Subject: Foldable mini camera quadcopter for our web shop

Hello,

We sell small gadgets online, mostly to first-time pilots, and want our own foldable mini camera quadcopter. Plan for 100,000 a year. It has to leave the factory at 14 dollars or less with its battery, before packaging.

Folded, with nothing taken off, it must fit a pouch 95 x 90 x 45 mm inside. Ready to fly it should weigh 60 g. We want 9 minutes in the air per charge, and full-throttle lift of at least 1.4 times its own weight, so that it climbs out of trouble. It will be flown indoors and in calm weather, up to 35 °C.

Buyers want a live 720p picture on their phone from 60 m away, and a camera that can be aimed anywhere from level to 60 degrees down before take-off. It must also answer the 2.4 GHz handset that we already sell.

Most returns of such toys come from three things: parts broken in the post, broken blades and dead batteries. The boxed product must survive a 1 m drop. Beginners will land it hard on one leg and fly it into walls. A buyer must be able to change a blade at home with one small screwdriver, without opening the body, and swap the battery with no tool. The battery charges outside the aircraft from the USB Micro-B leads that we already stock, in under two and a half hours, and must pass UN 38.3 so that we can ship by air.

The maker is a toy moulder who buys in electronics and assembles by hand. He accepts at most one side slide in any mould, and his final assembly line has screwdrivers and hand presses but no soldering.

Please send us a design that we can cost.

Regards,
Purchasing

---

**What the pouch, the battery and the beginner ask for**

The hardest target is the pouch. Long flights need large, slow rotors, and the pouch wants none of that size. I take 68 g as the load case, because 60 g looks hard to reach.

- Hover: 0.67 N in all, 0.167 N a rotor.
- Rotor power: with 82 mm rotors (disc 0.00528 m²) the ideal is 0.167^1.5 / √(2 × 1.2 × 0.00528) = 0.6 W. Small blades reach perhaps 42% of that ideal, so each shaft needs 1.4 W. At 8,000 rpm that is 1.7 N mm.
- Hard landing: four times the weight on one leg, 2.7 N at a rotor.

**Getting 82 mm rotors into a 95 x 90 x 45 mm pouch**

| Choice | Taken | Alternative, and why it loses |
|---|---|---|
| Folded arms | front pair above rear pair | All at one height: the pairs lie side by side, 13 mm more on each flank, about 107 mm wide |
| Blades | each swings on its own pin | Rigid 82 mm rotors: laid along the folded arms they make the aircraft 141 mm long |
| Drive | geared 3.33 to 1 | Direct: 1.7 N mm at 0.7 N mm per ampere is 2.4 A, and the motor is rated 1.5 A |
| Motor | lying in the arm | Upright: a 16.5 mm can in a 10.4 mm pod lifts the lower level, and the front arms above it, by at least 6 mm, to over 45 mm |
| Motor type | brushed | Brushless: four three-phase controllers, against the cost aim |
| Camera aim | by hand, held by friction | Servo: more cost and mass for a view that is set before take-off |

Each rotor sits 50 mm along and 4.5 mm across from its hinge. Open, front and rear rotors are 88.6 mm apart, which leaves 6.6 mm between their tip circles. The front arms fold back 109.5° and the rear ones forward 115.5°. The front arms' undersides stand 22 mm above the floor and the rear rotors' tops at 20.7 mm, so one passes over the other. The front arms therefore need 22 mm legs, while the rear ones need only 2.5 mm feet.

**A lying motor and an upright rotor**

A 7 x 16.5 mm coreless motor fits an arm 9.3 mm wide: can, two 1.05 mm walls and 0.2 mm to spare. A 9-tooth pinion turns a 30-tooth crown gear of module 0.3 in the pod.

| At the rotor | Needed | Given |
|---|---|---|
| Hover, 8,000 rpm | 1.7 N mm | 0.61 × 3.33 × 0.85 = 1.7 N mm |
| Full throttle, 10,000 rpm | 2.6 N mm | 0.92 × 3.33 × 0.85 = 2.6 N mm, at 1.4 A |

Lift grows with speed squared: 17 g × (10/8)² = 27 g a rotor. The teeth carry 0.92 / 1.35 = 0.7 N, and 0.7 × 5 / 1.35 = 2.6 N in a 5 A stall. The PA6 pinion's teeth run on past both sides of the 0.57 mm wide mesh, so about 0.57 + 2 × 0.63 = 1.8 mm of a tooth's root shares that load. At the tooth's tip it makes 6 × 2.6 × 0.63 / (1.8 × 0.38²) = 38 N/mm² at the root, against 80 or so for dry PA6 but only 40 or so for damp. The pinion must survive repeated stalls in a test, or become brass.

The 1.5 mm shaft runs in two flanged bronze bushes, which cost less than ball bearings. Lift draws the rotor up 0.12 mm until a collar meets the upper bush, and the crown's teeth are shaped for that place. At rest the gear stands on the lower bush. Air enters six 1.5 mm vents above the motor and leaves through slots in the arm's cover.

At 10,000 rpm a 0.2 g blade centred 22 mm out pulls with 0.0002 × 0.022 × 1,047² = 5 N. Its pin is therefore held at both ends, between two hub plates. A blade that hits a wall swings back.

A single screw in the rotor's centre could hold the upper plate, but on the two clockwise rotors it would be loaded the way it undoes, and with it out a blade could fly at someone. So the plate has two screws, one in each blade's pin, and either should hold it alone. With the other out, a blade's lift pries at the free end with about 0.13 × 25 / 5 + 0.13 = 0.8 N. That bends the plate by less than 0.2 mm, and the pin stands 0.4 mm deep in it. The screws' heads stand 0.7 mm proud.

**Hinges that hold in flight and give in a crash**

Each arm turns on two 4.2 mm trunnions caught between the shells. Their middles are 7 mm apart, so the hard landing puts 2.7 × 50 / 7 = 19 N on each. On the shorter one that is 19 / (4.2 × 1.6) = 3 N/mm².

In steady flight the rotor's reaction, 2.6 N mm at most, tries to turn the hinge. The tail of the arm's cover is a spring with a ridge, which drops into a groove at each end of the swing and holds 27 N mm. A knock of about 27 / 50 = 0.5 N at the rotor, the way the arm folds, lets it go.

**Battery and camera**

A 550 mAh, 3.7 V cell holds 2.04 Wh. Hover takes 11 W, so it lasts 11.1 minutes to empty. Cell, protection, charger and Micro-B socket share one welded case, which slides in at the tail. Its latch is a leaf 12 mm wide and 1.4 mm thick with 0.9 mm of bite, and 4 N frees it.

The camera turns 70° on two trunnions. An O-ring on each, squeezed from 1.5 to 1.2 mm, holds the angle.

**What each piece is made of**

| Pieces | Material | Process and what it asks |
|---|---|---|
| Shells, bay roof, button | ABS | moulded; walls about 1 mm, 0.6° draft; one slide, for the upper shell's tail slot |
| Arms and covers | ABS | moulded; arms open below, so no slide |
| Pack case and lid | ABS | moulded, then welded ultrasonically; ridges on the lid melt |
| Camera halves, clamp | ABS | moulded; halves cemented |
| Lower hub plates, pinions | PA6 | moulded; press bores |
| Upper hub plates | ABS | moulded |
| Crown gears | acetal | moulded; gate on the web's back, away from the teeth |
| Blades, two hands | PP | moulded; edges 0.3 mm so that they fill |
| Rotor shafts | stainless steel 304 | headed from wire, knurled; only the journals ground |
| Two boards | FR4 | etched, placed, reflowed |

At 100,000 a year moulds pay for themselves, and moulding puts sockets, springs and latches into pieces that are needed anyway.

Bought: motors, bushes, cell, 720p camera and Wi-Fi module, connectors, switch, lamp, O-rings, silicone cord, foam tape and pads, aerial wire and 30 tapping screws of 1.2 mm.

**Wires through a moving hinge**

Two 0.6 mm leads run from each motor through a 1.9 mm way in the hinge and end in a keyed plug. Motors, video and lamp have different plugs, so no kind fits another kind's socket. Boards, aerials and packs are soldered, packs welded and cameras cemented before the final line. A flat cable joins camera and video module with a slack loop. Each aerial has a free quarter wave, 31 mm.

**Putting it together, and a buyer's repairs**

1. Press bushes, gears and pinions. Press the lower hub on while the arm is open, with the shaft's foot on an anvil.
2. Add motor, cords and cover to each arm.
3. Lay video module, camera, clamp and lamp in the lower shell, then the arms, the bay's roof and the flight board.
4. Fit the plugs to the crimped leads and plug them in, lower the upper shell and drive six screws from below.
5. Fit blades and upper plates, then slide the pack in.

Two screws on top of a rotor free both its blades.

**Check against the brief**

| Target | Verdict |
|---|---|
| Pouch 95 x 90 x 45 mm | Met: about 84 x 81 x 40.2 mm, blades laid back, aerial included |
| 60 g | Missed: about 68 g by estimate. Will you accept that? Saving 8 g would take a smaller cell or thinner mouldings, and cost flight time or strength |
| 9 minutes | To be tested: 11.1 to empty, so 9 leaves 19% |
| Lift 1.4 times weight | To be tested: 4 × 27 / 68 = 1.6 by calculation |
| 35 °C | To be tested: motors about 30 K over the air by estimate |
| 720p; 60 m; our handset | 720p met; range and pairing to be tested |
| Camera to 60° down | Met: 70° |
| 1 m boxed drop | To be tested with the packaging |
| Hard landings, walls | To be tested; the arms are the weak spot |
| Blade change, battery swap | Met: two screws on top of the rotor; one latch for the battery |
| Micro-B, under 2.5 hours | Socket met; about two hours, to be tested |
| UN 38.3 | To be tested |
| Dead batteries | Not shown: switched off, the controller sleeps but still draws on the pack; that current and a low-voltage cut-off must be settled |
| One slide a mould, no final soldering | Met, with packs, boards and cameras finished beforehand |
| 14 dollars, 100,000 a year | Not costed until parts, moulds and labour are quoted; brushed motors, bushes, hand tilt and moulded springs serve it |

Weak spots, all still open:

- Arms and hinges begin to yield from about 3 N at the rotor by estimate. That is 11 times one rotor's full lift, but barely over my landing case, so the neck's walls and the trunnions must get thicker.
- Play in the front hinges may let blade tips rock up to 3 mm; the trunnions need a closer fit.
- The pack has no charge light, and its output socket lies only 0.8 mm from one of the cell's tabs, with the protection board between them. No plated hole may join the two. Do you want a light?
- The bushes sit in ABS crush seats, which heat may loosen and the bushes' oil may crack: they must hold in a warm run, or the plastic must change.
- Should both screws of a rotor come out, a blade can fly at someone. That one screw holds the upper plate alone is so far only a calculation. I won't release this model until the plate holds in a test at full throttle on a freshly charged cell with either screw out, and both screws stay tight after repeated blade changes.
- The bay's roof bears only about 10 N from the lamp's socket, which overhangs it, so that plug goes in gently until a prop is added under the board's front edge.

design.py (build123d, millimetres) builds the pieces and their assembly, and ends with product, the parts list, where each made piece names the folder of its shop programs. Its other words: bodies: what moves as one, the first standing still; joins: how the copies of a body hold; joints: a tree, each at 0 in the pose drawn; after: joints that move first; holds_by: the pair that keeps a setting, or hand, or load; stops: copies that meet at the end of a range; couples: gears, screws, belts and cables; followers: pushed along until they touch; cables: drawn only; order: each copy with the way it comes from, and how far; show: about six seconds of the product at work; set: formed after fitting; comes_out: pulls right out; limbs: a latch, tab or flap that bends as part of its piece; yearly: how many are made in a year; spec: the ratings, loads, sizes and flows of such a product; drives: what moves each axis; tools: tool points with their payload; balances: it walks, flies, swims or balances. Part 1 of 3:

FILE: design.py
"""Folding mini camera quadcopter: +x to its right, +y forward, z up, standing on its legs and pod feet."""

from collections import namedtuple
from functools import cache
from math import acos, atan2, cos, degrees, hypot, radians, sin, sqrt, tan

from build123d import *


# ---------------------------------------------------------------- mouldings and screws
WALL = 1.0
THIN = 1.05  # walls of the arms and the camera, and the pack's top and lid
SLIM = 0.95  # where room is short
RIB = 1.2  # at the root
DRAFT = 0.6
LEAN = tan(radians(DRAFT))
SHUT_OFF = 3  # the lean of an opening's edge, where the mould's halves close on each other
SHUT_LEAN = tan(radians(SHUT_OFF))
CORNER_R, ROOT_R = 0.5, 0.3  # inside corners: between walls, and at ribs or where a piece moves close by
PLAY = 0.2
GAP = 0.1
END_PLAY = 0.05
LEAD_IN = 0.3
FAR = 80  # past the end of any piece
SCREW_D, SCREW_HEAD_D, SCREW_HEAD_H = 1.2, 2.3, 1.0  # pan-head tapping screw 1.2
SMALL_SCREW, SHORT_SCREW, NOSE_SCREW_L, LONG_SCREW = 3, 4, 5, 9
PILOT_D, CLEAR_D, SINK_D, BOSS_D = 0.95, 1.4, 2.5, 2.8
TIP_ROOM = 0.55

# ---------------------------------------------------------------- skeleton
ARM_REACH, ARM_OFFSET = 50, 4.5  # pivot to rotor, along and across the arm
FRONT_PIVOT, FRONT_SWEEP, FRONT_FOLD = (16, 22.2, 22), 21, 109.5
REAR_PIVOT, REAR_SWEEP, REAR_FOLD = (17.6, -18.7, 2.5), -25.5, 115.5
# hand 1: the rotor turns anticlockwise from above. hub: its heading. blades: their swing toward the leading edge.
Corner = namedtuple("Corner", "name side front hand hub blades")
CORNERS = [
    Corner("front right", 1, True, 1, 31, (-58, 116)),
    Corner("front left", -1, True, -1, 114, (-4, 82)),
    Corner("rear left", -1, False, 1, 113.5, (28, 19)),
    Corner("rear right", 1, False, -1, 57.5, (-101, -81)),
]
FRONT_RIGHT, FRONT_LEFT, REAR_LEFT, REAR_RIGHT = CORNERS

# ---------------------------------------------------------------- arm (from its pivot and the underside of its cover)
ARM_W, ARM_H, ARM_EDGE_R = 9.3, 9.2, 1.0
ROTOR = (ARM_REACH, ARM_OFFSET)
NECK_Z0, NECK_Z1 = 1.7, 7.0
NECK_INNER_X, NECK_OUTER_X = 8.5, 6  # where the two sides bend toward the hub
NECK_HEADING = 31
STEP_HEADING, STEP_FOOT, STEP_TOP, STEP_UNDER = 38, 11.4, 12.4, 13.2  # the slanted step from neck to arm
DIMPLE_AT, DIMPLE_D, DIMPLE_DEPTH = (8, 4), 1.4, 0.2
HUB_R, SLEEVE_R, LEAD_BORE_R, LEAD_SLOT_W, UPPER_TRUNNION_H, LOWER_TRUNNION_H = 4.0, 2.1, 1.0, 1.4, 1.8, 1.6
NECK_WALL, NECK_WALL_ENDS, HUB_CORE = 1.7, (16, 12), (92, 330)  # the hub is cored between two headings
LEAF_T, LEAF_END_W, LEAF_ROOT_X = 1.7, 2.3, 14.8  # the cover's tail is the detent's spring: 3.3 N on its ridge, 27 N mm at the arm
LEAF_TOP = NECK_Z0 + LEAF_T
RIDGE_AT, RIDGE_L, RIDGE_H, RIDGE_TIP, RIDGE_FLANK = 3.1, 1.2, 0.85, 0.4, 50
RIDGE_BITE = 0.2  # drawn that far into its groove's flank, which is the spring's preload
SOCKET_WALL, GUSSET_ANGLE, GUSSET_R = 1.4, 50, 5.3  # of the upper trunnion's socket
SLIT_W, SLIT_TURN = 1.6, 25  # the leads' way out of that socket, turned away from where lift and landings push
POCKET_R, POCKET_WALL, PAD_L, PAD_W, PAD_T = 4.2, 1.4, 10.2, 7.2, 0.7
POD_R, POD_H, POD_EDGE_R, POD_RAMP = 6.6, 8.55, 0.6, (42.5, 43.8)  # the arm's back ramps down to the pod
CAP_R, CAP_TOP_R, CAP_Z = 5.1, 4.6, 10.4
UPPER_BOSS_R, LOWER_BOSS_R, WELL_D = 2.7, 2.3, 3.8  # round the bushes, and the well that the hub dips into
VENT_D, VENT_FIRST, VENT_PITCH, VENT_ROW, VENT_COUNT = 1.5, 11.7, 4.7, 1.9, 3
EAR_BACK, EAR_OUT, EAR_D, EAR_TOP, COVER_EAR_D, COVER_EAR_H = 6.7, 5.3, 2.9, 6.7, 3.5, 2.0
EARS = [(ARM_REACH - EAR_BACK, ARM_OFFSET + s * EAR_OUT) for s in (1, -1)]
ROOT_SCREW, ROOT_SEAT_D = (17.5, ARM_OFFSET), 4.6
EAR_SINK = 0.6  # shallow, so that the thin rim round the screw's head fills
COVER_SEATS = [*[(at, EAR_SINK, COVER_EAR_H) for at in EARS], (ROOT_SCREW, LEAF_TOP - WALL, LEAF_TOP)]  # each screw of a cover, where its head bears, and where the cover meets the arm
SADDLE_X, SADDLE_Z, COVER_SADDLE_X, COVER_SADDLE_Z, MOTOR_STOP_Z = 40.7, 5.9, 35.8, 2.4, 6.2
REAR_SADDLE_X, REAR_SADDLE_W = 27.2, 2.0  # narrow, like the end stop behind it, so that the cooling air passes
OUTLETS, OUTLET_W = [(23.2, 5), (31, 7)], 1.3  # along and length: that air leaves through the cover, behind and under the motor
SKIRT_Z, SKIRT_ARC = 4.0, 130  # the cover's spigot in the pod, to each side of the arm's line
SPIGOT_R, LEDGE_R = POD_R - SLIM - GAP, 5.3  # it stands against a ledge, which takes the landings
GATE_POST_AT, GATE_POST_D = 4.1, 1.7  # a post inside the spigot carries the gate, clear of pod and gear
LEG_TOP_W, LEG_FOOT_W, LEG_T = 6.8, 3.4, 1.5
FOOT_D, FOOT_END_D = 3.8, 3.2

# ---------------------------------------------------------------- rotor drive
MOTOR_D, MOTOR_L, MOTOR_SHAFT_D, MOTOR_SHAFT_L = 7, 16.5, 1.0, 3.9  # 716 coreless motor
MOTOR_FACE, MOTOR_Z = ARM_REACH - 7.3, 4.6
MOTOR_BACK = MOTOR_FACE - MOTOR_L
CORD_D, CORD_L, CORD_X, CORD_SQUEEZE = 1.5, 4.8, 38.9, 0.3  # two silicone cords wedge the can into its saddles
MODULE, PINION_TEETH, CROWN_TEETH, PRESSURE_ANGLE = 0.3, 9, 30, 20
RATIO = CROWN_TEETH / PINION_TEETH
PINION_TIP_R, PINION_ROOT_R, PINION_TOOTH = 1.63, 1.0, 0.47
PINION_START, PINION_COLLAR, PINION_L = 0.6, 1.0, 4.0  # the floor of its blind bore ends the press
CROWN_OUT_R, CROWN_TIP, CROWN_ROOT, CROWN_WEB = 5.0, 1.07, 1.7, 0.85  # heights over the motor's axis, at rest
CROWN_TOOTH = [(4.4, 0.17, 0.53), (4.7, 0.15, 0.76), (4.97, 0.1, 0.86)]  # radius, and thickness there at tip and root: the flanks roll on the pinion's with the rotor lifted
CROWN_HUB_D, CROWN_HOLE_D, CROWN_HOLE_AT, CROWN_HOLES = 3.2, 1.4, 3.05, 5
KNURL_PRESS, PINION_PRESS, BUSH_PRESS = 0.06, 0.05, 0.06
BUSH_BORE, BUSH_D, BUSH_L, BUSH_FLANGE_D, BUSH_FLANGE_H = 1.5, 2.5, 1.6, 3.2, 0.4  # flanged bush 1.5 x 2.5 x 2
LOWER_BUSH_Z, ROTOR_FLOAT = 2.2, 0.12  # at rest the gear stands on the lower bush, clear of the pinion; lift draws the shaft's collar to the upper one
CROWN_Z0, CROWN_Z1 = LOWER_BUSH_Z + BUSH_FLANGE_H, MOTOR_Z + CROWN_ROOT + CROWN_WEB
SHAFT_D, SHAFT_Z0, SHAFT_Z1, SHAFT_END = 1.47, 0.7, 12.8, 0.15
GEAR_SEAT_D, GEAR_SEAT_Z, COLLAR_D, COLLAR_TOP, HUB_SEAT_D, HUB_SEAT_Z = 1.6, 3.2, 2.3, CROWN_Z1 + 0.65, 1.3, 10.1
KNURLS = [(3.6, 6.9), (10.5, 12.5)]  # on the two seats, with crests 0.05 proud; the hub's still passes the bush
UPPER_BUSH_Z = COLLAR_TOP + ROTOR_FLOAT + BUSH_FLANGE_H

# ---------------------------------------------------------------- rotor
HUB_L, HUB_W, HUB_END_W, HUB_CORNER_R, HUB_EDGE_R = 15.8, 6.2, 4.8, 1.9, 0.35
HUB_BOSS_Z, HUB_BOSS_D, HUB_POST_D, HUB_HOLE_D = HUB_SEAT_Z + GAP, 3.3, 3.3, 2.4
HUB_POST_Z, HUB_PAD_D, HUB_SCREW_Z = 15.65, 4.4, 17.2  # two screws, one in each blade's pin, hold the upper plate, so that it doesn't hang on one alone
LOWER_PLATE_Z, BLADE_GAP_Z, UPPER_PLATE_Z, ROTOR_TOP = 12.3, 13.6, 16.1, 17.5
HUB_RELIEF, HUB_RIM, HUB_RIB = 0.15, 0.7, 1.2
BLADE_PIVOT, BLADE_PIN_D, BLADE_PIN_SEAT = 5, 2.9, 0.4
BLADE_Z, BLADE_EYE_R, BLADE_ROOT_H = 13.7, 2.5, 2.25
BLADE_LAND = 0.3  # at both edges
BLADE_SECTION = [(0, 0), (0.06, 0.52), (0.2, 0.92), (0.4, 1), (0.6, 0.95), (0.8, 0.78), (0.92, 0.48), (1, 0)]  # along the chord, and the swell there
BLADE_SWING = (-109, 124)  # from the lower plate's edge to its centre post
# along the blade; leading edge across and up; trailing edge across and up; camber; thickness
BLADE_ROOT_ROWS = [(0.8, 2.2, 1.1, -2.2, 1.1, 0.0, 1.7), (4, 2.6, 1.45, -3.2, 0.3, 0.2, 1.25), (7.2, 3.2, 1.45, -5.2, -1.3, 0.45, 1.1), (10.4, 3.55, 1.4, -7.2, -2.8, 0.6, 1.05)]
BLADE_ROWS = [BLADE_ROOT_ROWS[-1], (19.3, 3.45, 1.4, -6.1, -2.1, 0.55, 1.0), (28.1, 2.95, 1.4, -5.0, -1.15, 0.45, 0.95), (37, 2.2, 1.4, -4.0, -0.35, 0.3, 0.9)]
BLADE_TIP, BLADE_TIP_RAKE, BLADE_TIP_R = 36.0, 0.8, 1.2

# ---------------------------------------------------------------- body
TOP_Z, DECK_T = 34.9, 1.1
DECK_ROWS = [(-40, 30.3), (-24, 32.9), (-8, 34.4), (8, TOP_Z), (24, 34.3), (40, 32.5), (56, 29.3)]  # along, and the crown's height there
DECK, DECK_EDGE_R = [(4, 0.1), (8, 0.4), (11, 0.8), (13, 1.2), (15, 1.45), (19, 1.55), (24, 1.6)], 0.5  # across, and its drop there: the spine falls to flat shoulders
BELLY_Z, BELLY_HALF, BILGE_Z, RECESS_HALF, RECESS_Z = 3.0, 12.1, 5.0, 12.9, 10.7
REAR_SEAM_Z, MID_SEAM_Z, NOSE_SEAM_Z = REAR_PIVOT[2] + NECK_Z1 + END_PLAY, 20.6, 26.4
POCKET_SEAM_Z = FRONT_PIVOT[2] + NECK_Z1 + END_PLAY
SEAM = [(-FAR, REAR_SEAM_Z), (-3.6, REAR_SEAM_Z), (-1.6, MID_SEAM_Z), (7.9, MID_SEAM_Z), (8.2, NOSE_SEAM_Z), (10.6, NOSE_SEAM_Z),
        (11.4, POCKET_SEAM_Z), (34.5, POCKET_SEAM_Z), (36, NOSE_SEAM_Z), (FAR, NOSE_SEAM_Z)]
WAIST_HALF, TAIL_CHAMFER = 13.42, 0.72  # half width at the middle seam; the corner's run along for each mm across
TAIL_ROWS = [(REAR_SEAM_Z, -32.5, 9.5), (21, -31.8, 9.4), (36, -28.7, 8.7)]  # height, the tail's face, its half width
SHOULDER = [(11, 6.8), (21.2, 17.4), (18.6, 39.4), (12.2, 46.6), (5, 47.2)]
LUG, LUG_TOP, LUG_TIP_TOP = [(11, -26.9), (21.5, -22.8), (21.5, -12.3), (11, -9)], 14.1, 12.5
LUG_CORNER_R, LUG_BLEND_R, LUG_BLEND_TOP = 1.6, 3.5, 17
TUB_FRONT = [(WAIST_HALF, 17.2), (11.6, 20.3), (11.6, 27), (10.2, 28.4)]
KEEL = [(-33.6, 9.9), (-28, BELLY_Z), (13, BELLY_Z), (26.2, 7.4), (29.6, 13)]
PILLAR_AT, PILLAR_D, PILLAR_FOOT = (13.2, 22.2), 3.8, [(9, 3), (16, 12)]
NOSE_FLOOR_Z = FRONT_PIVOT[2] + NECK_Z0 - PLAY
NOSE_UNDER_Z = NOSE_FLOOR_Z - 1.1
PIVOT_DEPTH = NOSE_FLOOR_Z - NOSE_UNDER_Z + PAD_T
PANEL = [(5.8, -22.3), (7.3, -24.9), (11.2, -24.9), (11.2, 21)]
PANEL_RADII, PANEL_LINE_W, PANEL_LINE_DEPTH = (0.8, 1.2, 2.2, 3.5), 0.4, 0.2
SIDE_DIMPLE, SIDE_DIMPLE_D, SIDE_DIMPLE_DEPTH = (-0.7, 19.4), 1.0, 0.1
TAIL_SLOT = [(3.8, 28.9), (5.2, 27.9), (8.0, 27.9), (8.3, 29.9), (5.5, 30.2), (2, 30.4)]
LAMP_AT, LAMP_D, LAMP_L, LAMP_FLANGE, LAMP_LEGS = (0, 42.3, NOSE_SEAM_Z), 3, 5.16, (3.8, 1), (3, 0.5, 4)  # 3 mm LED in the nose
LAMP_FLAT, CRADLE, LAMP_RIB_Y = 1.55, (5.8, 4.2), 44.5
BELLY_VENTS, BELLY_VENT_Y, BELLY_VENT_L = (4.6, 7.0), 2.5, 16
TAIL_SCREW, TAIL_SCREW_Z, TAIL_POST_R = (13.5, -23.4), 4.0, 2.15
LUG_CORE, LUG_CORE_D = (14.0, -12.2), 2.0  # cores out the thick stop of a rear arm
NOSE_SCREW, SHOULDER_SCREW = (13.2, 38.5), (14.6, 12.9)  # before and behind a front pivot
BUTTON_Y, BUTTON_D, BUTTON_FLANGE_D, BUTTON_COLLAR_Z, BUTTON_TRAVEL = 7.8, 6.0, 7.8, 32.7, 0.25
BUTTON_FLOAT, BUTTON_PRESS = 0.3, 0.09  # pressed on the switch's stem, that far under its collar
BUTTON_MARK_R, BUTTON_MARK_W, BUTTON_MARK_DEPTH = 1.6, 0.4, 0.15

# ---------------------------------------------------------------- pack and bay
PACK_Z0, PACK_Z1, PACK_END_HALF, PACK_EDGE_R = 8.4, 20.8, 11.25, 0.2
PACK_TAIL_Y, PACK_TAIL_TOP_Y, PACK_TAIL_HALF = -32.6, -31.8, 9.5
PACK_HALF, PACK_END_Y, PACK_NOSE_Y, PACK_CHAMFER, LID_CHAMFER = 10.5, -29.4, 17.2, 1.5, 0.5  # its body is narrower than its end
PACK_RIM_Z, PACK_CEILING = PACK_Z0 + THIN, PACK_Z1 - THIN
RAIL_X, RAIL_Z = 9.9, PACK_Z0 - GAP
CELL, CELL_Y, CELL_TAPE = (18, 40, 8.5), -10.3, (12, 24, 0.25)  # pouch cell 851840: 0.35 free at each side and 1.5 below
CELL_Z = PACK_CEILING - CELL_TAPE[2] - CELL[2]
TAB_X, TAB_Z, TAB_W, TAB_L, TAB_T = 6.4, 11.8, 2.5, 3, 0.15  # where the cell's tabs lie on the board
LID_TABS, LID_TAB = (-24, 5), (WALL, 4, 0.8)  # they locate the lid for welding
WELD_RIDGE, WELD_SEAM = (0.5, 0.35, 0.05), (0.95, 0.1, 0.95)  # foot, height and crest of the energy director, and of the seam that it melts into
CASE_RIM_Z = PACK_RIM_Z + WELD_SEAM[1]
LATCH_W, LATCH_T, LATCH_Z, LATCH_ROOT_Y, LATCH_TIP_Y = 12, 1.4, 7.6, -12.2, -31.2  # 4 N at its rib free the pack
LATCH_RIB_H, LATCH_RIB_L, BARB_H, BARB_L = 1.7, 1.4, 1.1, 3.2
LATCH_STOP_Z = CELL_Z - LEAD_IN  # a rib that keeps the latch off the cell
CATCH_Y, CATCH_Z, CATCH_W = -27, LATCH_Z - PLAY, 13
KEY_X, KEY_L = 5, 6  # a rib under the pack's nose, which meets the door's lintel if the pack is upside down
GUARD_BOARD, GUARD_Y, GUARD_RIB_X = (18.4, 10, 0.8), 13, 8.5  # the pack's protection and charging board
CONTACT_X, CONTACT_Z, CONTACT_PITCH, CONTACT_D, CONTACT_L = 4.6, (PACK_Z0 + PACK_Z1) / 2, 2.54, 0.8, 2.6  # two poles at 2.54 pitch, off centre
SOCKET, PLUG, PLUG_GROOVE, PLUG_Y = (5.6, 3, 4), (5.8, 4.2, 4.8), 1.0, 16.2
USB, USB_MOUTH, USB_TONGUE = (7.5, 2.45, 5.1), (6.9, 1.85, 3.5), (5, 0.6, 2.7)  # USB Micro-B receptacle
USB_X, USB_Z = -4.2, PACK_Z1 - 0.5  # its mouth, in the pack's top
BULKHEAD_T, CABLE_GAP_X, CABLE_GAP_W, CABLE_GAP_Z = 1.3, -3, 5.4, 7.3
GATE_ROOM = 0.5  # the tongue in that gap stands back, and leaves a pocket for the gate on the pack's nose
BULKHEAD_Y = PACK_NOSE_Y + BULKHEAD_T / 2 - END_PLAY
BAY_ROOF_Z, BAY_ROOF_Y0, BAY_ROOF_SCREW, BAY_EAR_D = 21.1, -27.8, (9.3, 18.7), 3.4
BAY_HALF = PACK_HALF + 0.15  # inside the roof's two skirts, which guide the pack and wall off the rear motors' leads
BAY_SKIRT = [(-FAR, BAY_ROOF_Z), (-27.5, BAY_ROOF_Z), (-26.8, REAR_SEAM_Z), (-17.5, REAR_SEAM_Z), (-14.5, 17.8), (14.5, 17.8), (15.5, BAY_ROOF_Z), (FAR, BAY_ROOF_Z)]  # their edge
BAY_FLARE_Y = -25.8  # behind it they open out
LEAD_WAY, LEAD_WAY_W, BAY_RIB_Y, BAY_RIB_X = (11.95, -20.2), 1.8, 3, 12.4  # ribs beside those leads and further forward, which also locate the upper shell
BAY_WINDOW, BAY_WINDOWS = (11, 18), (-15.5, 4.5)

# ---------------------------------------------------------------- boards
BOARD_W, BOARD_Y0, BOARD_Y1, BOARD_T, BOARD_Z, BOARD_CORNER_R = 20, -27.5, 26, 0.8, 23.8, 1.0
BOARD_TOP = BOARD_Z + BOARD_T
BOARD_SCREWS, BOARD_PEGS, BOARD_PEG_D = [(7.2, 8), (-7.2, -25)], [(-7.8, 8), (7.8, -25.2)], 1.2
LEAD_D, FINE_LEAD_D, LEAD_BEND_R, FINE_BEND_R = 0.6, 0.5, 1.9, 1.6
RISE_Y, VIDEO_LEAD_X, VIDEO_PAD_PITCH = BOARD_Y1 + WALL / 2, -1.9, 1.5  # where the leads from the belly pass the board and the bulkhead
# Keyed wire-to-board connectors: motors, video module and lamp each have their own, so no plug fits another's socket. offset: of the pins, to the left of the middle.
Connector = namedtuple("Connector", "poles pitch width height mated offset pin_d pin_l hole_d")
MOTOR_CONNECTOR = Connector(2, 1.25, 3.2, 4.2, 5.4, 0.45, 0.35, 2.2, 0.5)  # Molex PicoBlade 53047
VIDEO_CONNECTOR = MOTOR_CONNECTOR._replace(poles=3)
LAMP_CONNECTOR = Connector(2, 1.5, 3.5, 4.5, 5.6, -0.45, 0.5, 2.7, 0.73)  # JST ZH, B2B-ZR
HEADER_END, HEADER_WALL, HEADER_FLOOR, HEADER_KEY_W, HEADER_GRIP = 1.5, 0.45, 1.2, 0.6, 0.04
FRONT_HEADER, REAR_HEADER, VIDEO_HEADER, LAMP_HEADER = (8, 23.2), (8, -10), (3.7, 22.7), (-0.9, 23.3)
MOTOR_PLUG_Z, VIDEO_PLUG_Z, LAMP_PLUG_Z = (BOARD_TOP + kind.mated for kind in (MOTOR_CONNECTOR, VIDEO_CONNECTOR, LAMP_CONNECTOR))
SUPPLY_D, SUPPLY_PAD_D, SUPPLY_PADS = 0.9, 1.1, [(CONTACT_X + s * CONTACT_PITCH / 2, 18.1) for s in (1, -1)]
AERIAL_D, AERIAL_PAD_D, AERIAL_L = 0.5, 0.6, 31  # a quarter wave at 2.44 GHz
RADIO_PAD, RADIO_AERIAL_Z, RADIO_AERIAL_BEND, RADIO_AERIAL_HEADING = (-4.3, 25), 28.6, (-9.6, 44.8), 215  # it lies in the nose, beyond the board's copper
BAROMETER_AT, BAROMETER, FOAM = (-6.3, 1.5), (3, 3, 1.1), (5, 5, 3)
SWITCH, SWITCH_KNOB_D, SWITCH_H = (4.5, 4.5, 3), 2.5, 9
WIFI, WIFI_Y, WIFI_CHIP, TAPE = (18, 20, 0.8), 2.5, (9, 9, 1.1), (6, 14, 1.0)
FLAT_SOCKET, FLAT_X = (5, 2.4, 0.8), -3.8  # for the camera's cable
WIFI_Z = BELLY_Z + WALL + TAPE[2]
WIFI_TOP = WIFI_Z + WIFI[2]
AERIAL_Z, AERIAL_LAP, AERIAL_X, AERIAL_BENDS = WIFI_Z - AERIAL_D / 2, 1.5, -5.8, (-11, -18)  # the video aerial starts under the module's rear edge

# ---------------------------------------------------------------- camera
CAMERA_AT, CAMERA_R, CAMERA_HALF, CAMERA_TILT = (0, 38.5, 11.3), 5.5, 6.5, 70
SNOUT_R, SNOUT_L, LENS_D, LENS_L = 3.9, 6.6, 5.5, 6.3
SENSOR, SENSOR_BACK, SENSOR_STOP = (8, 2.6, 7.6), -2.15, 2.9  # ribs that far from the lens's axis hold it back
CAMERA_PEGS, CAMERA_PEG_D, CAMERA_PEG_L, CAMERA_BOSS_D = [(-3.85, 0)], 1.2, 1.8, 3.2
HORN_W, HORN_HALF, HORN_R, HORN_SLOT = 3.4, 2.8, 6.7, (1.3, 1.8)  # the lead's way out, and the tilt's stop
HORN_HEADING = 90 + CAMERA_TILT / 2
HORN_REACH = HORN_R * sin(radians(CAMERA_TILT / 2)) + HORN_W / 2 * cos(radians(CAMERA_TILT / 2))
CHEEK_R, CHEEK_IN, CHEEK_OUT, RING_SEAT_X = 3.8, CAMERA_HALF + PLAY, 10.1, 8.3
TRUNNION_D, TRUNNION_END, RING_CORD, RING_SEAT_D = 3.0, 8.95, 1.5, 5.4  # O-ring 3 x 1.5, squeezed 20%
CLAMP_HALF, CLAMP_BACK, CLAMP_FRONT, CLAMP_EAR_D, CLAMP_T = 9.4, 7.8, 7.0, 4.2, 1.1
WINDOW_Y = 31.5  # the rear edge of the opening that the clamp closes
STOP_RIB_W, STOP_RIB_T, STOP_RIB_Z, FINGER_W, FINGER_Z, CLAMP_SLOT = 10, 1.4, 15.4, 3.0, 12.5, (5, 5)

BASE = (Align.CENTER, Align.CENTER, Align.MIN)
CUT, KEEP = Mode.SUBTRACT, Mode.INTERSECT
UPWARD, DOWNWARD, FORWARD, BACKWARD = (0, 0, 1), (0, 0, -1), (0, 1, 0), (0, -1, 0)


# ---------------------------------------------------------------- outlines
def polar(r, heading, centre=(0, 0)):
    return centre[0] + r * cos(radians(heading)), centre[1] + r * sin(radians(heading))


def pair(point):
    return [point, (-point[0], *point[1:])]


def mirrored(half):
    return [*half, *[(-x, y) for x, y in reversed(half)]]


def rectangle(x0, y0, x1, y1):
    return [(x0, y0), (x1, y0), (x1, y1), (x0, y1)]


def spoke(heading, width, start, end):
    """A strip that runs out from the origin."""
    return [polar(width / 2, heading + s * 90, polar(r, heading)) for r, s in ((start, 1), (start, -1), (end, -1), (end, 1))]


def anticlockwise(points):
    area = sum(a[0] * b[1] - a[1] * b[0] for a, b in zip(points, [*points[1:], points[0]]))
    return list(points if area > 0 else reversed(points))


def inset(points, by):
    """The outline with every side moved inward."""
    points, moved = anticlockwise(points), []
    for before, here, after in zip([points[-1], *points], points, [*points[1:], points[0]]):
        a, b = (Vector(here) - Vector(before)).normalized(), (Vector(after) - Vector(here)).normalized()
        step = by / (1 + a.dot(b))
        moved.append((here[0] - (a.Y + b.Y) * step, here[1] + (a.X + b.X) * step))
    return moved


def outline(points, plane=Plane.XY, radius=0):
    with BuildSketch(plane) as sketch:
        Polygon(*anticlockwise(points), align=None)
        if radius:
            fillet(sketch.vertices(), radius)
    return sketch.sketch


def level(z):
    return Plane.XY.offset(z)


def drafted(points, start, end, way=1, angle=DRAFT):
    """The outline extruded along z from start to end, growing narrower (way 1) or wider (way -1) by the draft."""
    with BuildPart() as prism:
        extrude(outline(points, level(start)), end - start)
        draft([f for f in prism.faces() if abs(f.normal_at().Z) < 0.5], level(start), way * angle * (1 if end > start else -1))
    return prism.part


def pin(d, start, end, way=1, tip=0):
    """A round post or hole along z with draft from start to end, and a chamfer there."""
    r, end_r, back = d / 2, d / 2 - way * LEAN * abs(end - start), tip if end < start else -tip
    corner = [(end_r, end + back), (end_r - tip, end)] if tip else [(end_r, end)]
    with BuildPart() as post:
        revolve(outline([(0, start), (r, start), *corner, (0, end)], Plane.XZ), Axis.Z)
    return post.part


def domed(d, start, end, radius):
    """An upright post with draft and a rounded top edge."""
    with BuildPart() as post:
        add(pin(d, start, end))
        fillet(post.edges().filter_by(GeomType.CIRCLE).sort_by(Axis.Z)[-1], radius)
    return post.part


def bore(d, mouth, end, lead_in=0.15):
    """A straight hole along z, with a lead-in at its mouth."""
    inward = lead_in if end > mouth else -lead_in
    with BuildPart() as hole:
        revolve(outline([(0, mouth), (d / 2 + lead_in, mouth), (d / 2, mouth + inward), (d / 2, end), (0, end)], Plane.XZ), Axis.Z)
    return hole.part


def sector(r0, r1, start, end, z):
    with BuildSketch(level(z)) as sketch:
        with BuildLine():
            for r in (r0, r1):
                ThreePointArc(polar(r, start), polar(r, (start + end) / 2), polar(r, end))
            for heading in (start, end):
                Line(polar(r0, heading), polar(r1, heading))
        make_face()
    return sketch.sketch


def arc_wall(r0, r1, start, end, z0, z1):
    """Part of a ring between two headings, with draft."""
    lean = LEAN * (z1 - z0)
    with BuildPart() as wall:
        revolve(outline([(r0, z0), (r1, z0), (r1 - lean, z1), (r0 + lean, z1)], Plane.XZ.rotated((0, 0, start))), Axis.Z, end - start)
    return wall.part


def brim(part, way):
    """The edges round the faces that look that way, up or down."""
    edges = [edge for face in part.faces() if face.normal_at().dot(Vector(way)) > 0.3 for edge in face.edges()]
    return ShapeList(edge for edge in edges if edges.count(edge) == 1)


def handed(part, hand):
    return part if hand > 0 else mirror(part, Plane.XZ, mode=Mode.PRIVATE)


# ---------------------------------------------------------------- places
def arm_place(corner):
    (x, y, z), sweep = (FRONT_PIVOT, FRONT_SWEEP) if corner.front else (REAR_PIVOT, REAR_SWEEP)
    return Location((corner.side * x, y, z), (0, 0, sweep if corner.side > 0 else 180 - sweep))


def on_arm(corner, x, y, z, turn=(0, 0, 0)):
    return arm_place(corner) * Location((x, corner.hand * y, z), turn)


def motor_place(corner, along=0):
    return on_arm(corner, MOTOR_FACE + along, ARM_OFFSET, MOTOR_Z, (0, 90, 0))


def hub_place(corner):
    return Location(on_arm(corner, *ROTOR, 0).position, (0, 0, corner.hub))


def blade_place(corner, k):
    return hub_place(corner) * Rot(0, 0, 180 * k) * Location((BLADE_PIVOT, 0, BLADE_Z), (0, 0, corner.hand * corner.blades[k]))


def fold_angle(corner):
    return FRONT_FOLD if corner.front else REAR_FOLD


# ---------------------------------------------------------------- arms
ARM_INNER_Y, ARM_OUTER_Y = ARM_OFFSET - ARM_W / 2, ARM_OFFSET + ARM_W / 2
INNER_BEND, OUTER_BEND = (NECK_INNER_X, ARM_INNER_Y), (NECK_OUTER_X, ARM_OUTER_Y)
STEP_PLANE = Plane((0, 0, 0), x_dir=(*polar(1, STEP_HEADING), 0), z_dir=(*polar(1, STEP_HEADING - 90), 0))


def hub_tangent(point, way):
    return polar(HUB_R, degrees(atan2(point[1], point[0]) + way * acos(HUB_R / hypot(*point))))


def arm_outline():
    """Hub, neck and arm, seen from above."""
    inner, outer = hub_tangent(INNER_BEND, -1), hub_tangent(OUTER_BEND, 1)
    with BuildSketch() as sketch:
        with BuildLine():
            Polyline(inner, INNER_BEND, (ARM_REACH, ARM_INNER_Y), (ARM_REACH, ARM_OUTER_Y), OUTER_BEND, outer)
            ThreePointArc(outer, (-HUB_R, 0), inner)
        make_face()
    return sketch.sketch


def channel_outline(gap=0):
    """The inside of an arm: it narrows through the neck, whose walls are thicker, into the hub."""
    outer_root, inner_root, inner_mouth, outer_mouth = spoke(NECK_HEADING, LEAF_END_W, RIDGE_AT - RIDGE_L / 2 - LEAD_IN, HUB_R)
    inner = [(NECK_INNER_X, ARM_INNER_Y + NECK_WALL), (NECK_WALL_ENDS[0], ARM_INNER_Y + THIN), (ARM_REACH, ARM_INNER_Y + THIN)]
    outer = [(ARM_REACH, ARM_OUTER_Y - THIN), (NECK_WALL_ENDS[1], ARM_OUTER_Y - THIN), (NECK_OUTER_X + NECK_WALL / 2, ARM_OUTER_Y - NECK_WALL)]
    return inset([inner_root, inner_mouth, *inner, *outer, outer_mouth, outer_root], gap)


def arm_top(wall=0):
    """The line of the arm's back across its step, from the hub outward."""
    shift = wall * 0.65
    return [(-FAR, NECK_Z1 - wall), (STEP_FOOT + shift, NECK_Z1 - wall), (STEP_TOP + shift, ARM_H - wall), (FAR, ARM_H - wall)]


ARM_BOTTOM = [(-FAR, NECK_Z0), (STEP_FOOT, NECK_Z0), (STEP_UNDER, 0), (FAR, 0)]
# the cover's two faces, along the arm
COVER_BOTTOM = [(-FAR, NECK_Z0), (LEAF_ROOT_X, NECK_Z0), (LEAF_ROOT_X + LEAD_IN, 0), (FAR, 0)]
COVER_TOP = [(-FAR, LEAF_TOP), (LEAF_ROOT_X + LEAF_T, LEAF_TOP), (LEAF_ROOT_X + LEAF_T + LEAD_IN, THIN), (FAR, THIN)]


def above(line, plane):
    return outline([*line, (line[-1][0], FAR), (line[0][0], FAR)], plane)


def below(line, plane):
    return outline([*line, (line[-1][0], -FAR), (line[0][0], -FAR)], plane)


def ear_bar(grow=0):
    with BuildSketch() as sketch:
        with Locations((ARM_REACH - EAR_BACK, ARM_OFFSET)):
            SlotCenterToCenter(2 * EAR_OUT, COVER_EAR_D + 2 * grow, rotation=90)
    return sketch.sketch


def motor_seat(grow=0):
    with BuildPart() as seat:
        with Locations((MOTOR_FACE - MOTOR_L / 2, ARM_OFFSET, MOTOR_Z)):
            Cylinder(MOTOR_D / 2 + grow, MOTOR_L + PLAY, rotation=(0, 90, 0))
    return seat.part


def crush_seat(d, press, mouth, end):
    """A bore with six flats, which a bush or a stem crushes."""
    with BuildPart() as seat:
        add(pin(d + GAP, mouth, end, way=0))
        with BuildSketch(level(mouth)):
            RegularPolygon((d - press) / 2, 6, major_radius=False)
        extrude(amount=FAR, both=True, mode=KEEP)
        add(bore(d - PLAY, mouth, end, LEAD_IN - END_PLAY))
    return seat.part


def ridge(length, grow=0):
    """The detent's ridge under the cover's tail, or the groove that it drops into."""
    height, run = RIDGE_H + grow, 1 / tan(radians(RIDGE_FLANK))
    base = RIDGE_TIP / 2 + RIDGE_H * run + 2 * grow
    plane = Plane((*polar(RIDGE_AT, NECK_HEADING), NECK_Z0), x_dir=(*polar(1, NECK_HEADING + 90), 0), z_dir=(*polar(1, NECK_HEADING), 0))
    with BuildPart() as part:
        extrude(outline(mirrored([(base - height * run, -height), (base, 0)]), plane), length / 2, both=True)
    return part.part


def across_arm(x, thickness=THIN):
    """The outline of a rib from wall to wall."""
    return rectangle(x - thickness / 2, ARM_INNER_Y + THIN / 2, x + thickness / 2, ARM_OUTER_Y - THIN / 2)


@cache
def arm_room():
    """The channel inside an arm, open below."""
    ceiling = POD_H - THIN
    with BuildPart() as cap:
        with Locations((0, 0, ceiling)):
            Cone(CAP_R - THIN * 0.6, CAP_TOP_R - THIN, CAP_Z - POD_H, align=BASE)
        add(pin(2 * UPPER_BOSS_R, CAP_Z, UPPER_BUSH_Z), mode=CUT)
        fillet(cap.faces().sort_by(Axis.Z)[-1].edges(), ROOT_R)
    with BuildPart() as room:
        add(drafted(channel_outline(), 0, ARM_H))
        extrude(above(arm_top(THIN), STEP_PLANE), FAR, both=True, mode=CUT)
        corners = [*brim(room.part, UPWARD), *room.faces().sort_by(Axis.Z)[-1].edges()]
        fillet([edge for edge in room.edges() if edge in corners], CORNER_R)
        extrude(above([(MOTOR_FACE + LEAD_IN, ceiling), (FAR, ceiling)], Plane.XZ), FAR, both=True, mode=CUT)
        with Locations(ROTOR):
            add(pin(2 * (SPIGOT_R + GAP), 0, SKIRT_Z))
            add(domed(2 * LEDGE_R, SKIRT_Z, ceiling, ROOT_R))
            add(cap.part)
        # the motor's saddles and end stops
        extrude(outline(across_arm(SADDLE_X), level(SADDLE_Z)), ARM_H, mode=CUT)
        extrude(outline(rectangle(MOTOR_BACK - GAP - THIN, ARM_OFFSET - REAR_SADDLE_W / 2, REAR_SADDLE_X + THIN / 2, ARM_OFFSET + REAR_SADDLE_W / 2), level(MOTOR_STOP_Z)), ARM_H, mode=CUT)
        add(motor_seat())
        extrude(outline(across_arm(MOTOR_FACE + GAP + THIN / 2), level(MOTOR_STOP_Z + LEAD_IN)), ARM_H - MOTOR_STOP_Z, mode=CUT)
        with Locations(ROOT_SCREW):
            add(pin(BOSS_D + 2 * GAP, ARM_H, LEAF_TOP), mode=CUT)
        with Locations(*EARS):
            add(pin(EAR_D, COVER_EAR_H, ARM_H), mode=CUT)
        # the rib that the detent's spring bends over
        add(drafted(rectangle(LEAF_ROOT_X, ARM_OFFSET - RIB / 2, ROOT_SCREW[0], ARM_OFFSET + RIB / 2), ARM_H, LEAF_TOP), mode=CUT)
        # the leads' way up through the pivot, and the core round it
        add(pin(2 * LEAD_BORE_R, 0, NECK_Z1 + UPPER_TRUNNION_H))
        add(drafted(spoke(NECK_HEADING, LEAD_SLOT_W, 0, HUB_R), 0, NECK_Z1 - THIN))
        add(arc_wall(SLEEVE_R + END_PLAY, HUB_R - THIN, *HUB_CORE, 0, NECK_Z1 - THIN))
    return room.part


@cache
def arm():
    with BuildPart() as part:
        extrude(arm_outline(), ARM_H, taper=DRAFT)
        fillet(part.faces().sort_by(Axis.Z)[-1].edges(), ARM_EDGE_R)
        extrude(above(arm_top(), STEP_PLANE), FAR, both=True, mode=CUT)
        # pod and cap
        extrude(above([(POD_RAMP[0], ARM_H), (POD_RAMP[1], POD_H - GAP), (FAR, POD_H - GAP)], Plane.XZ), FAR, both=True, mode=CUT)
        with Locations(ROTOR):
            add(domed(2 * POD_R, 0, POD_H, POD_EDGE_R))
        with Locations((*ROTOR, POD_H)):
            Cone(CAP_R, CAP_TOP_R, CAP_Z - POD_H, align=BASE)
        with Locations(ROTOR):
            add(pin(WELL_D, CAP_Z, UPPER_BUSH_Z + BUSH_L), mode=CUT)
        # screw ears
        with Locations(*EARS):
            add(domed(EAR_D, COVER_EAR_H, EAR_TOP, EAR_D * 0.4))
        extrude(below(ARM_BOTTOM, STEP_PLANE), FAR, both=True, mode=CUT)
        # trunnions
        add(pin(2 * SLEEVE_R, NECK_Z1, NECK_Z1 + UPPER_TRUNNION_H, way=0, tip=LEAD_IN))
        add(pin(2 * SLEEVE_R, NECK_Z0, NECK_Z0 - LOWER_TRUNNION_H, way=0, tip=PLAY))
        add(arm_room(), mode=CUT)
        add(bore(2 * LEAD_BORE_R - GAP, NECK_Z1 + UPPER_TRUNNION_H, NECK_Z1, LEAD_IN), mode=CUT)
        extrude(ear_bar(GAP), COVER_EAR_H, mode=CUT)
        for at, head, seat in COVER_SEATS:
            with Locations(at):
                add(bore(PILOT_D, seat, head + SHORT_SCREW + TIP_ROOM), mode=CUT)
        with Locations(ROTOR):
            add(crush_seat(BUSH_D, BUSH_PRESS, UPPER_BUSH_Z, CAP_Z), mode=CUT)
        # vents over the motor, and the dimple on the neck
        with Locations((ARM_REACH - VENT_FIRST - VENT_PITCH, ARM_OFFSET, ARM_H - 2 * THIN)):
            with GridLocations(VENT_PITCH, 2 * VENT_ROW, VENT_COUNT, 2):
                Cylinder(VENT_D / 2, 2 * THIN, align=BASE, mode=CUT)
        with Locations((*DIMPLE_AT, NECK_Z1)):
            Cylinder(DIMPLE_D / 2, 2 * DIMPLE_DEPTH, mode=CUT)
    return part.part


def make_arm_a():
    return arm()


def make_arm_b():
    return handed(arm(), -1)


@cache
def cover_plate():
    """It fills the channel's mouth, and steps up at its last screw into the detent's spring."""
    with BuildPart() as plate:
        extrude(outline(channel_outline(GAP + END_PLAY)), LEAF_TOP)
        with Locations(ROTOR):
            Cylinder(SPIGOT_R, THIN, align=BASE)
        extrude(below(COVER_BOTTOM, Plane.XZ), FAR, both=True, mode=CUT)
        extrude(above(COVER_TOP, Plane.XZ), FAR, both=True, mode=CUT)
        add(ridge(RIDGE_L))
        with BuildSketch():
            for x, length in OUTLETS:
                with Locations(*[(x, ARM_OFFSET + s * OUTLET_W) for s in (1, -1)]):
                    SlotOverall(length, OUTLET_W)
        extrude(amount=THIN, mode=CUT)
    return plate.part


@cache
def arm_cover(front):
    """Closes an arm from below, with a leg in front and a foot at the rear."""
    with BuildPart() as part:
        # the ears' bar and a rib keep the motor's cords in place
        extrude(ear_bar(), COVER_EAR_H)
        with Locations((COVER_SADDLE_X, ARM_OFFSET)):
            Box(THIN, ARM_W - 2 * THIN - 4 * GAP, COVER_SADDLE_Z, align=BASE)
        add(motor_seat(PLAY), mode=CUT)
        add(cover_plate())
        with Locations(ROOT_SCREW):
            Cylinder(ROOT_SEAT_D / 2, LEAF_TOP, align=BASE)
        with Locations(ROTOR):
            Cylinder(LOWER_BOSS_R, LOWER_BUSH_Z, align=BASE)
            add(arc_wall(SPIGOT_R - WALL, SPIGOT_R, -SKIRT_ARC, SKIRT_ARC, THIN, SKIRT_Z))
            with Locations((GATE_POST_AT, 0)):
                add(pin(GATE_POST_D, THIN, SKIRT_Z))
        if front:
            for heading in (0, 90):
                with BuildSketch() as top:
                    with Locations(ROTOR):
                        SlotOverall(LEG_TOP_W, LEG_T, rotation=heading)
                with BuildSketch(level(-FRONT_PIVOT[2])) as sole:
                    with Locations(ROTOR):
                        SlotOverall(LEG_FOOT_W, LEG_T - 2 * LEAN * FRONT_PIVOT[2], rotation=heading)
                loft(ruled=True)
        else:
            with Locations((*ROTOR, -REAR_PIVOT[2])):
                Cone(FOOT_END_D / 2, FOOT_D / 2, REAR_PIVOT[2], align=BASE)
        with Locations(ROTOR):
            add(crush_seat(BUSH_D, BUSH_PRESS, LOWER_BUSH_Z, LOWER_BUSH_Z - BUSH_L - LEAD_IN), mode=CUT)
        for at, head, seat in COVER_SEATS:
            with Locations(at):
                Cylinder(SINK_D / 2, head, align=BASE, mode=CUT)
                Cylinder(CLEAR_D / 2, seat, align=BASE, mode=CUT)
    return part.part


def make_front_cover_a():
    return arm_cover(True)


def make_front_cover_b():
    return handed(arm_cover(True), -1)


def make_rear_cover_a():
    return arm_cover(False)


def make_rear_cover_b():
    return handed(arm_cover(False), -1)


# ---------------------------------------------------------------- rotor drive
def make_motor():
    with BuildPart() as part:
        with Locations((0, 0, -MOTOR_L)):
            Cylinder(MOTOR_D / 2, MOTOR_L, align=BASE)
        chamfer(part.edges().filter_by(GeomType.CIRCLE), LEAD_IN)
        add(bore(MOTOR_SHAFT_D + 0.04, 0, -MOTOR_L + 1), mode=CUT)
    return part.part


def make_motor_shaft():
    with BuildPart() as part:
        add(pin(MOTOR_SHAFT_D, -MOTOR_L + 1 + END_PLAY, MOTOR_SHAFT_L, way=0, tip=GAP))
    return part.part


def make_motor_cord():
    with BuildPart() as part:
        Cylinder(CORD_D / 2, CORD_L)
    return part.part


def cord_places(corner):
    z = THIN + CORD_D / 2
    out = sqrt(((MOTOR_D + CORD_D) / 2 - CORD_SQUEEZE) ** 2 - (MOTOR_Z - z) ** 2)
    return [on_arm(corner, CORD_X, ARM_OFFSET + s * out, z, (0, 90, 0)) for s in (1, -1)]


def pinion_flank(r):
    """Half a tooth's angle at that radius, on the involute."""
    pitch_r, involute = MODULE * PINION_TEETH / 2, lambda a: tan(a) - a
    base_r = pitch_r * cos(radians(PRESSURE_ANGLE))
    return degrees(PINION_TOOTH / 2 / pitch_r + involute(radians(PRESSURE_ANGLE)) - involute(acos(min(base_r / r, 1))))


def make_pinion():
    base_r = MODULE * PINION_TEETH / 2 * cos(radians(PRESSURE_ANGLE))
    radii = (base_r, (base_r + PINION_TIP_R) / 2, PINION_TIP_R)
    with BuildSketch() as tooth:
        with BuildLine():
            for s in (1, -1):
                ThreePointArc(*[polar(r, s * pinion_flank(r)) for r in radii])
            Line(*[polar(PINION_TIP_R, s * pinion_flank(PINION_TIP_R)) for s in (1, -1)])
            Polyline(*[polar(r, s * pinion_flank(r)) for r, s in ((base_r, 1), (PINION_ROOT_R - GAP, 1), (PINION_ROOT_R - GAP, -1), (base_r, -1))])
        make_face()
    with BuildPart() as part:
        with BuildSketch():
            Circle(PINION_ROOT_R)
            with PolarLocations(0, PINION_TEETH, start_angle=180):
                add(tooth.sketch)
        extrude(amount=PINION_L)
        Cylinder(PINION_TIP_R + END_PLAY, PINION_COLLAR, align=BASE)
        add(bore(MOTOR_SHAFT_D - PINION_PRESS, 0, MOTOR_SHAFT_L - PINION_START), mode=CUT)
    return part.part


def make_crown_gear():
    tip_z, root_z = MOTOR_Z + CROWN_TIP, MOTOR_Z + CROWN_ROOT
    with BuildPart() as tooth:
        loft([outline([(-tip / 2, tip_z), (tip / 2, tip_z), (root / 2, root_z), (-root / 2, root_z)], Plane.YZ.offset(r)) for r, tip, root in CROWN_TOOTH])
    with BuildPart() as part:
        with Locations((0, 0, root_z)):
            Cylinder(CROWN_OUT_R, CROWN_WEB, align=BASE)
            with PolarLocations(CROWN_HOLE_AT, CROWN_HOLES):
                Cylinder(CROWN_HOLE_D / 2, CROWN_WEB, align=BASE, mode=CUT)
        with PolarLocations(0, CROWN_TEETH, start_angle=180 / CROWN_TEETH):
            add(tooth.part)
        add(pin(CROWN_HUB_D, root_z, CROWN_Z0, tip=PLAY))
        add(bore(GEAR_SEAT_D - KNURL_PRESS, CROWN_Z1, CROWN_Z0), mode=CUT)
    return part.part


def shaft_profile(stock=0):
    """Journal, gear's seat, collar, journal and hub's seat; the stock is ground off the journals."""
    journal, gear, collar, hub = SHAFT_D / 2 + stock, GEAR_SEAT_D / 2, COLLAR_D / 2, HUB_SEAT_D / 2
    return [(0, SHAFT_Z0), (SHAFT_D / 2 - SHAFT_END, SHAFT_Z0), (journal, SHAFT_Z0 + SHAFT_END + stock), (journal, GEAR_SEAT_Z - PLAY), (gear, GEAR_SEAT_Z),
            (gear, CROWN_Z1), (collar, CROWN_Z1), (collar, COLLAR_TOP), (journal, COLLAR_TOP), (journal, HUB_SEAT_Z - SHAFT_END), (hub, HUB_SEAT_Z),
            (hub, SHAFT_Z1 - GAP), (hub - GAP, SHAFT_Z1), (0, SHAFT_Z1)]


def make_rotor_shaft():
    with BuildPart() as part:
        revolve(outline(shaft_profile(), Plane.XZ), Axis.Z)
    return part.part


def make_bush():
    with BuildPart() as part:
        Cylinder(BUSH_FLANGE_D / 2, BUSH_FLANGE_H, align=BASE)
        add(pin(BUSH_D, 0, -BUSH_L, way=0, tip=SHAFT_END))
        add(bore(BUSH_BORE, BUSH_FLANGE_H, -BUSH_L, GAP), mode=CUT)
    return part.part

# ---------------------------------------------------------------- rotor
BLADE_PINS = pair((BLADE_PIVOT, 0))


def hub_outline(z, rim=0):
    x, y, bulge = HUB_L / 2 - rim, HUB_END_W / 2 - rim, HUB_W / 2 - rim
    with BuildSketch(level(z)) as sketch:
        with BuildLine():
            for s in (1, -1):
                ThreePointArc((-x, s * y), (0, s * bulge), (x, s * y))
                Line((s * x, -y), (s * x, y))
        make_face()
        fillet(sketch.vertices(), HUB_CORNER_R - rim)
    return sketch.sketch


def make_lower_hub():
    with BuildPart() as part:
        extrude(hub_outline(LOWER_PLATE_Z), BLADE_GAP_Z - LOWER_PLATE_Z, dir=(0, 0, 1))
        fillet(part.faces().sort_by(Axis.Z)[0].edges(), HUB_EDGE_R)
        add(pin(HUB_BOSS_D, LOWER_PLATE_Z, HUB_BOSS_Z, tip=LEAD_IN))
        add(pin(HUB_POST_D, BLADE_GAP_Z, HUB_POST_Z, way=0, tip=GAP))
        # the step between the shaft's bore and the post's core ends the press
        add(bore(HUB_SEAT_D - KNURL_PRESS, HUB_BOSS_Z, SHAFT_Z1, PLAY), mode=CUT)
        add(bore(PILOT_D, HUB_POST_Z, SHAFT_Z1, GAP), mode=CUT)
        with Locations(*BLADE_PINS):
            add(pin(BLADE_PIN_D, BLADE_GAP_Z, UPPER_PLATE_Z + BLADE_PIN_SEAT, way=0, tip=GAP))
            add(bore(PILOT_D, UPPER_PLATE_Z + BLADE_PIN_SEAT, LOWER_PLATE_Z, GAP), mode=CUT)
    return part.part


def make_upper_hub():
    with BuildPart() as part:
        extrude(hub_outline(UPPER_PLATE_Z), ROTOR_TOP - UPPER_PLATE_Z, dir=(0, 0, 1))
        fillet(part.faces().sort_by(Axis.Z)[-1].edges(), HUB_EDGE_R)
        # shallow fields in the middle, between the rim, the rib and the screws' ends
        with BuildSketch(level(ROTOR_TOP - HUB_RELIEF)):
            add(hub_outline(0, HUB_RIM))
            Rectangle(HUB_L, HUB_RIB, mode=CUT)
            with Locations(*BLADE_PINS):
                Rectangle(HUB_L - 2 * BLADE_PIVOT, HUB_W, mode=CUT)
        extrude(amount=HUB_RELIEF, dir=(0, 0, 1), mode=CUT)
        add(pin(HUB_PAD_D, UPPER_PLATE_Z, HUB_POST_Z, way=0, tip=PLAY))
        with Locations(*BLADE_PINS):
            add(bore(HUB_HOLE_D, ROTOR_TOP, HUB_SCREW_Z, GAP), mode=CUT)
            add(pin(CLEAR_D, HUB_SCREW_Z, UPPER_PLATE_Z, way=0), mode=CUT)
            add(bore(BLADE_PIN_D + GAP, UPPER_PLATE_Z, UPPER_PLATE_Z + BLADE_PIN_SEAT, GAP), mode=CUT)
    return part.part


def aerofoil(x, lead_y, lead_z, trail_y, trail_z, camber, thickness):
    """A cambered section, which runs out to a thin land at both edges."""
    stations = [(u, BLADE_LAND + swell * (thickness - BLADE_LAND)) for u, swell in BLADE_SECTION]
    upper, lower = ([(lead_y + u * (trail_y - lead_y), lead_z + u * (trail_z - lead_z) + 4 * u * (1 - u) * camber + s * t / 2) for u, t in stations] for s in (1, -1))
    with BuildSketch(Plane.YZ.offset(x)) as sketch:
        with BuildLine():
            for side in (upper, lower):
                Spline(*side)
            for end in (0, -1):
                Line(upper[end], lower[end])
        make_face()
    return sketch.sketch


@cache
def blade():
    _, lead_y, _, trail_y, *_ = BLADE_ROWS[-1]
    tip = [(BLADE_TIP - BLADE_TIP_RAKE - BLADE_TIP_R, trail_y - BLADE_TIP_R), (BLADE_TIP - BLADE_TIP_RAKE, trail_y + BLADE_TIP_R / 2), (BLADE_TIP, lead_y - BLADE_TIP_R / 3), (BLADE_TIP - BLADE_TIP_R, lead_y + BLADE_TIP_R)]
    with BuildPart() as part:
        for rows in (BLADE_ROOT_ROWS, BLADE_ROWS):
            loft([aerofoil(*row) for row in rows])
        extrude(outline([(-BLADE_TIP, -BLADE_TIP), *tip, (-BLADE_TIP, BLADE_TIP)], radius=BLADE_TIP_R), BLADE_TIP, both=True, mode=KEEP)
        Cylinder(BLADE_EYE_R, BLADE_ROOT_H, align=BASE)
        add(bore(BLADE_PIN_D + PLAY, BLADE_ROOT_H, 0, PLAY), mode=CUT)
    return part.part


def make_blade_a():
    return blade()


def make_blade_b():
    return handed(blade(), -1)


# ---------------------------------------------------------------- body
@cache
def under_deck(depth=0):
    """All that lies that far under the deck, which is arched both ways."""
    with BuildPart() as part:
        for y, crown in DECK_ROWS:
            with BuildSketch(Plane.XZ.offset(-y)):
                with BuildLine():
                    camber = [(x, crown - depth - drop) for x, drop in mirrored(DECK[::-1])]
                    Spline(*camber)
                    Polyline(camber[0], (camber[0][0], 0), (camber[-1][0], 0), camber[-1])
                make_face()
        loft()
    return part.part


def trunk_outline(z, tail_y, tail_half):
    half = WAIST_HALF + LEAN * (MID_SEAM_Z - z)
    return mirrored([(tail_half, tail_y), (half, tail_y + (half - tail_half) * TAIL_CHAMFER), (half, SHOULDER[1][1] + 3)])


@cache
def upper_trunk(wall=0):
    """The upper shell's trunk, shoulders and nose; with a wall, the room inside them."""
    low, high = NOSE_SEAM_Z - 1, TAIL_ROWS[-1][0]
    with BuildPart() as part:
        loft([outline(inset(trunk_outline(*row), wall), level(row[0])) for row in TAIL_ROWS], ruled=True)
        add(drafted(inset(mirrored(SHOULDER), wall - LEAN * (POCKET_SEAM_Z - low)), low, high))
        add(under_deck(wall * DECK_T / WALL), mode=KEEP)
    return part.part


def lug_block(wall, start, end):
    with BuildPart() as part:
        add(drafted(inset(LUG, wall), start, end))
        fillet([edge for edge in part.edges() if abs(edge.tangent_at().Z) > 0.9 and edge.center().X > REAR_PIVOT[0]], LUG_CORNER_R - wall)
    return part.part


@cache
def upper_lugs(wall=0):
    """Their tops slope outward, and sweep up into the trunk's side."""
    (root_x, _), (tip_x, _) = LUG[:2]
    height = lambda x: LUG_TOP - wall + (LUG_TIP_TOP - LUG_TOP) * (x - root_x) / (tip_x - root_x)
    knee_x = WAIST_HALF - wall + LEAD_IN
    with BuildSketch(Plane.XZ) as sky:
        Polygon((knee_x, height(knee_x)), (2 * tip_x, height(2 * tip_x)), (2 * tip_x, TOP_Z), (root_x - WALL, TOP_Z), align=None)
        fillet(sky.vertices().sort_by(Axis.X)[1], LUG_BLEND_R + wall)
    with BuildPart() as part:
        add(lug_block(wall, REAR_SEAM_Z, TOP_Z - WALL))
        extrude(sky.sketch, FAR, both=True, mode=CUT)
        if wall:
            fillet([edge for edge in brim(part.part, UPWARD) if edge.center().X > knee_x], ROOT_R)
        extrude(above([(-FAR, LUG_BLEND_TOP + WALL), (FAR, LUG_BLEND_TOP + WALL)], Plane.XZ), FAR, both=True, mode=CUT)
        if not wall:
            fillet([edge for edge in part.edges() if edge.center().X > tip_x - LEAD_IN and edge.center().Z > LUG_TIP_TOP - LEAD_IN], DECK_EDGE_R)
        mirror(about=Plane.YZ)
    return part.part


def panel_line():
    with BuildSketch() as panel:
        Polygon(*anticlockwise(mirrored(PANEL)), align=None)
        for (x, y), radius in zip(PANEL, PANEL_RADII):
            fillet([v for v in panel.vertices() if hypot(abs(v.X) - x, v.Y - y) < 0.01], radius)
    with BuildPart() as part:
        with BuildSketch(level(NOSE_SEAM_Z)):
            add(offset(panel.sketch, PANEL_LINE_W / 2, mode=Mode.PRIVATE))
            add(offset(panel.sketch, -PANEL_LINE_W / 2, mode=Mode.PRIVATE), mode=CUT)
        extrude(amount=TOP_Z, dir=(0, 0, 1))
        add(under_deck(PANEL_LINE_DEPTH), mode=CUT)
    return part.part


def pack_door():
    """The tail's opening for the pack."""
    half = PACK_END_HALF + PLAY
    return outline(mirrored([(half + LEAN * (PACK_Z1 - PACK_Z0), RAIL_Z), (half, PACK_Z1 + PLAY)]), Plane.XZ.offset(-BAY_ROOF_Y0 + 0.4))


def tail_slot():
    return outline(mirrored(TAIL_SLOT), Plane.XZ.offset(-BAY_ROOF_Y0 + 0.4), radius=PLAY)


def nose_window():
    """The lamp's hole, half in each shell."""
    with BuildSketch(Plane.XZ.offset(-SHOULDER[-1][1] + WALL + LEAD_IN)) as sketch:
        with Locations((0, LAMP_AT[2])):
            Circle(LAMP_D / 2 + GAP)
    return sketch.sketch


def slit_heading(corner):
    return 90 + 90 * corner.side - corner.side * SLIT_TURN * (1 if corner.front else -1)
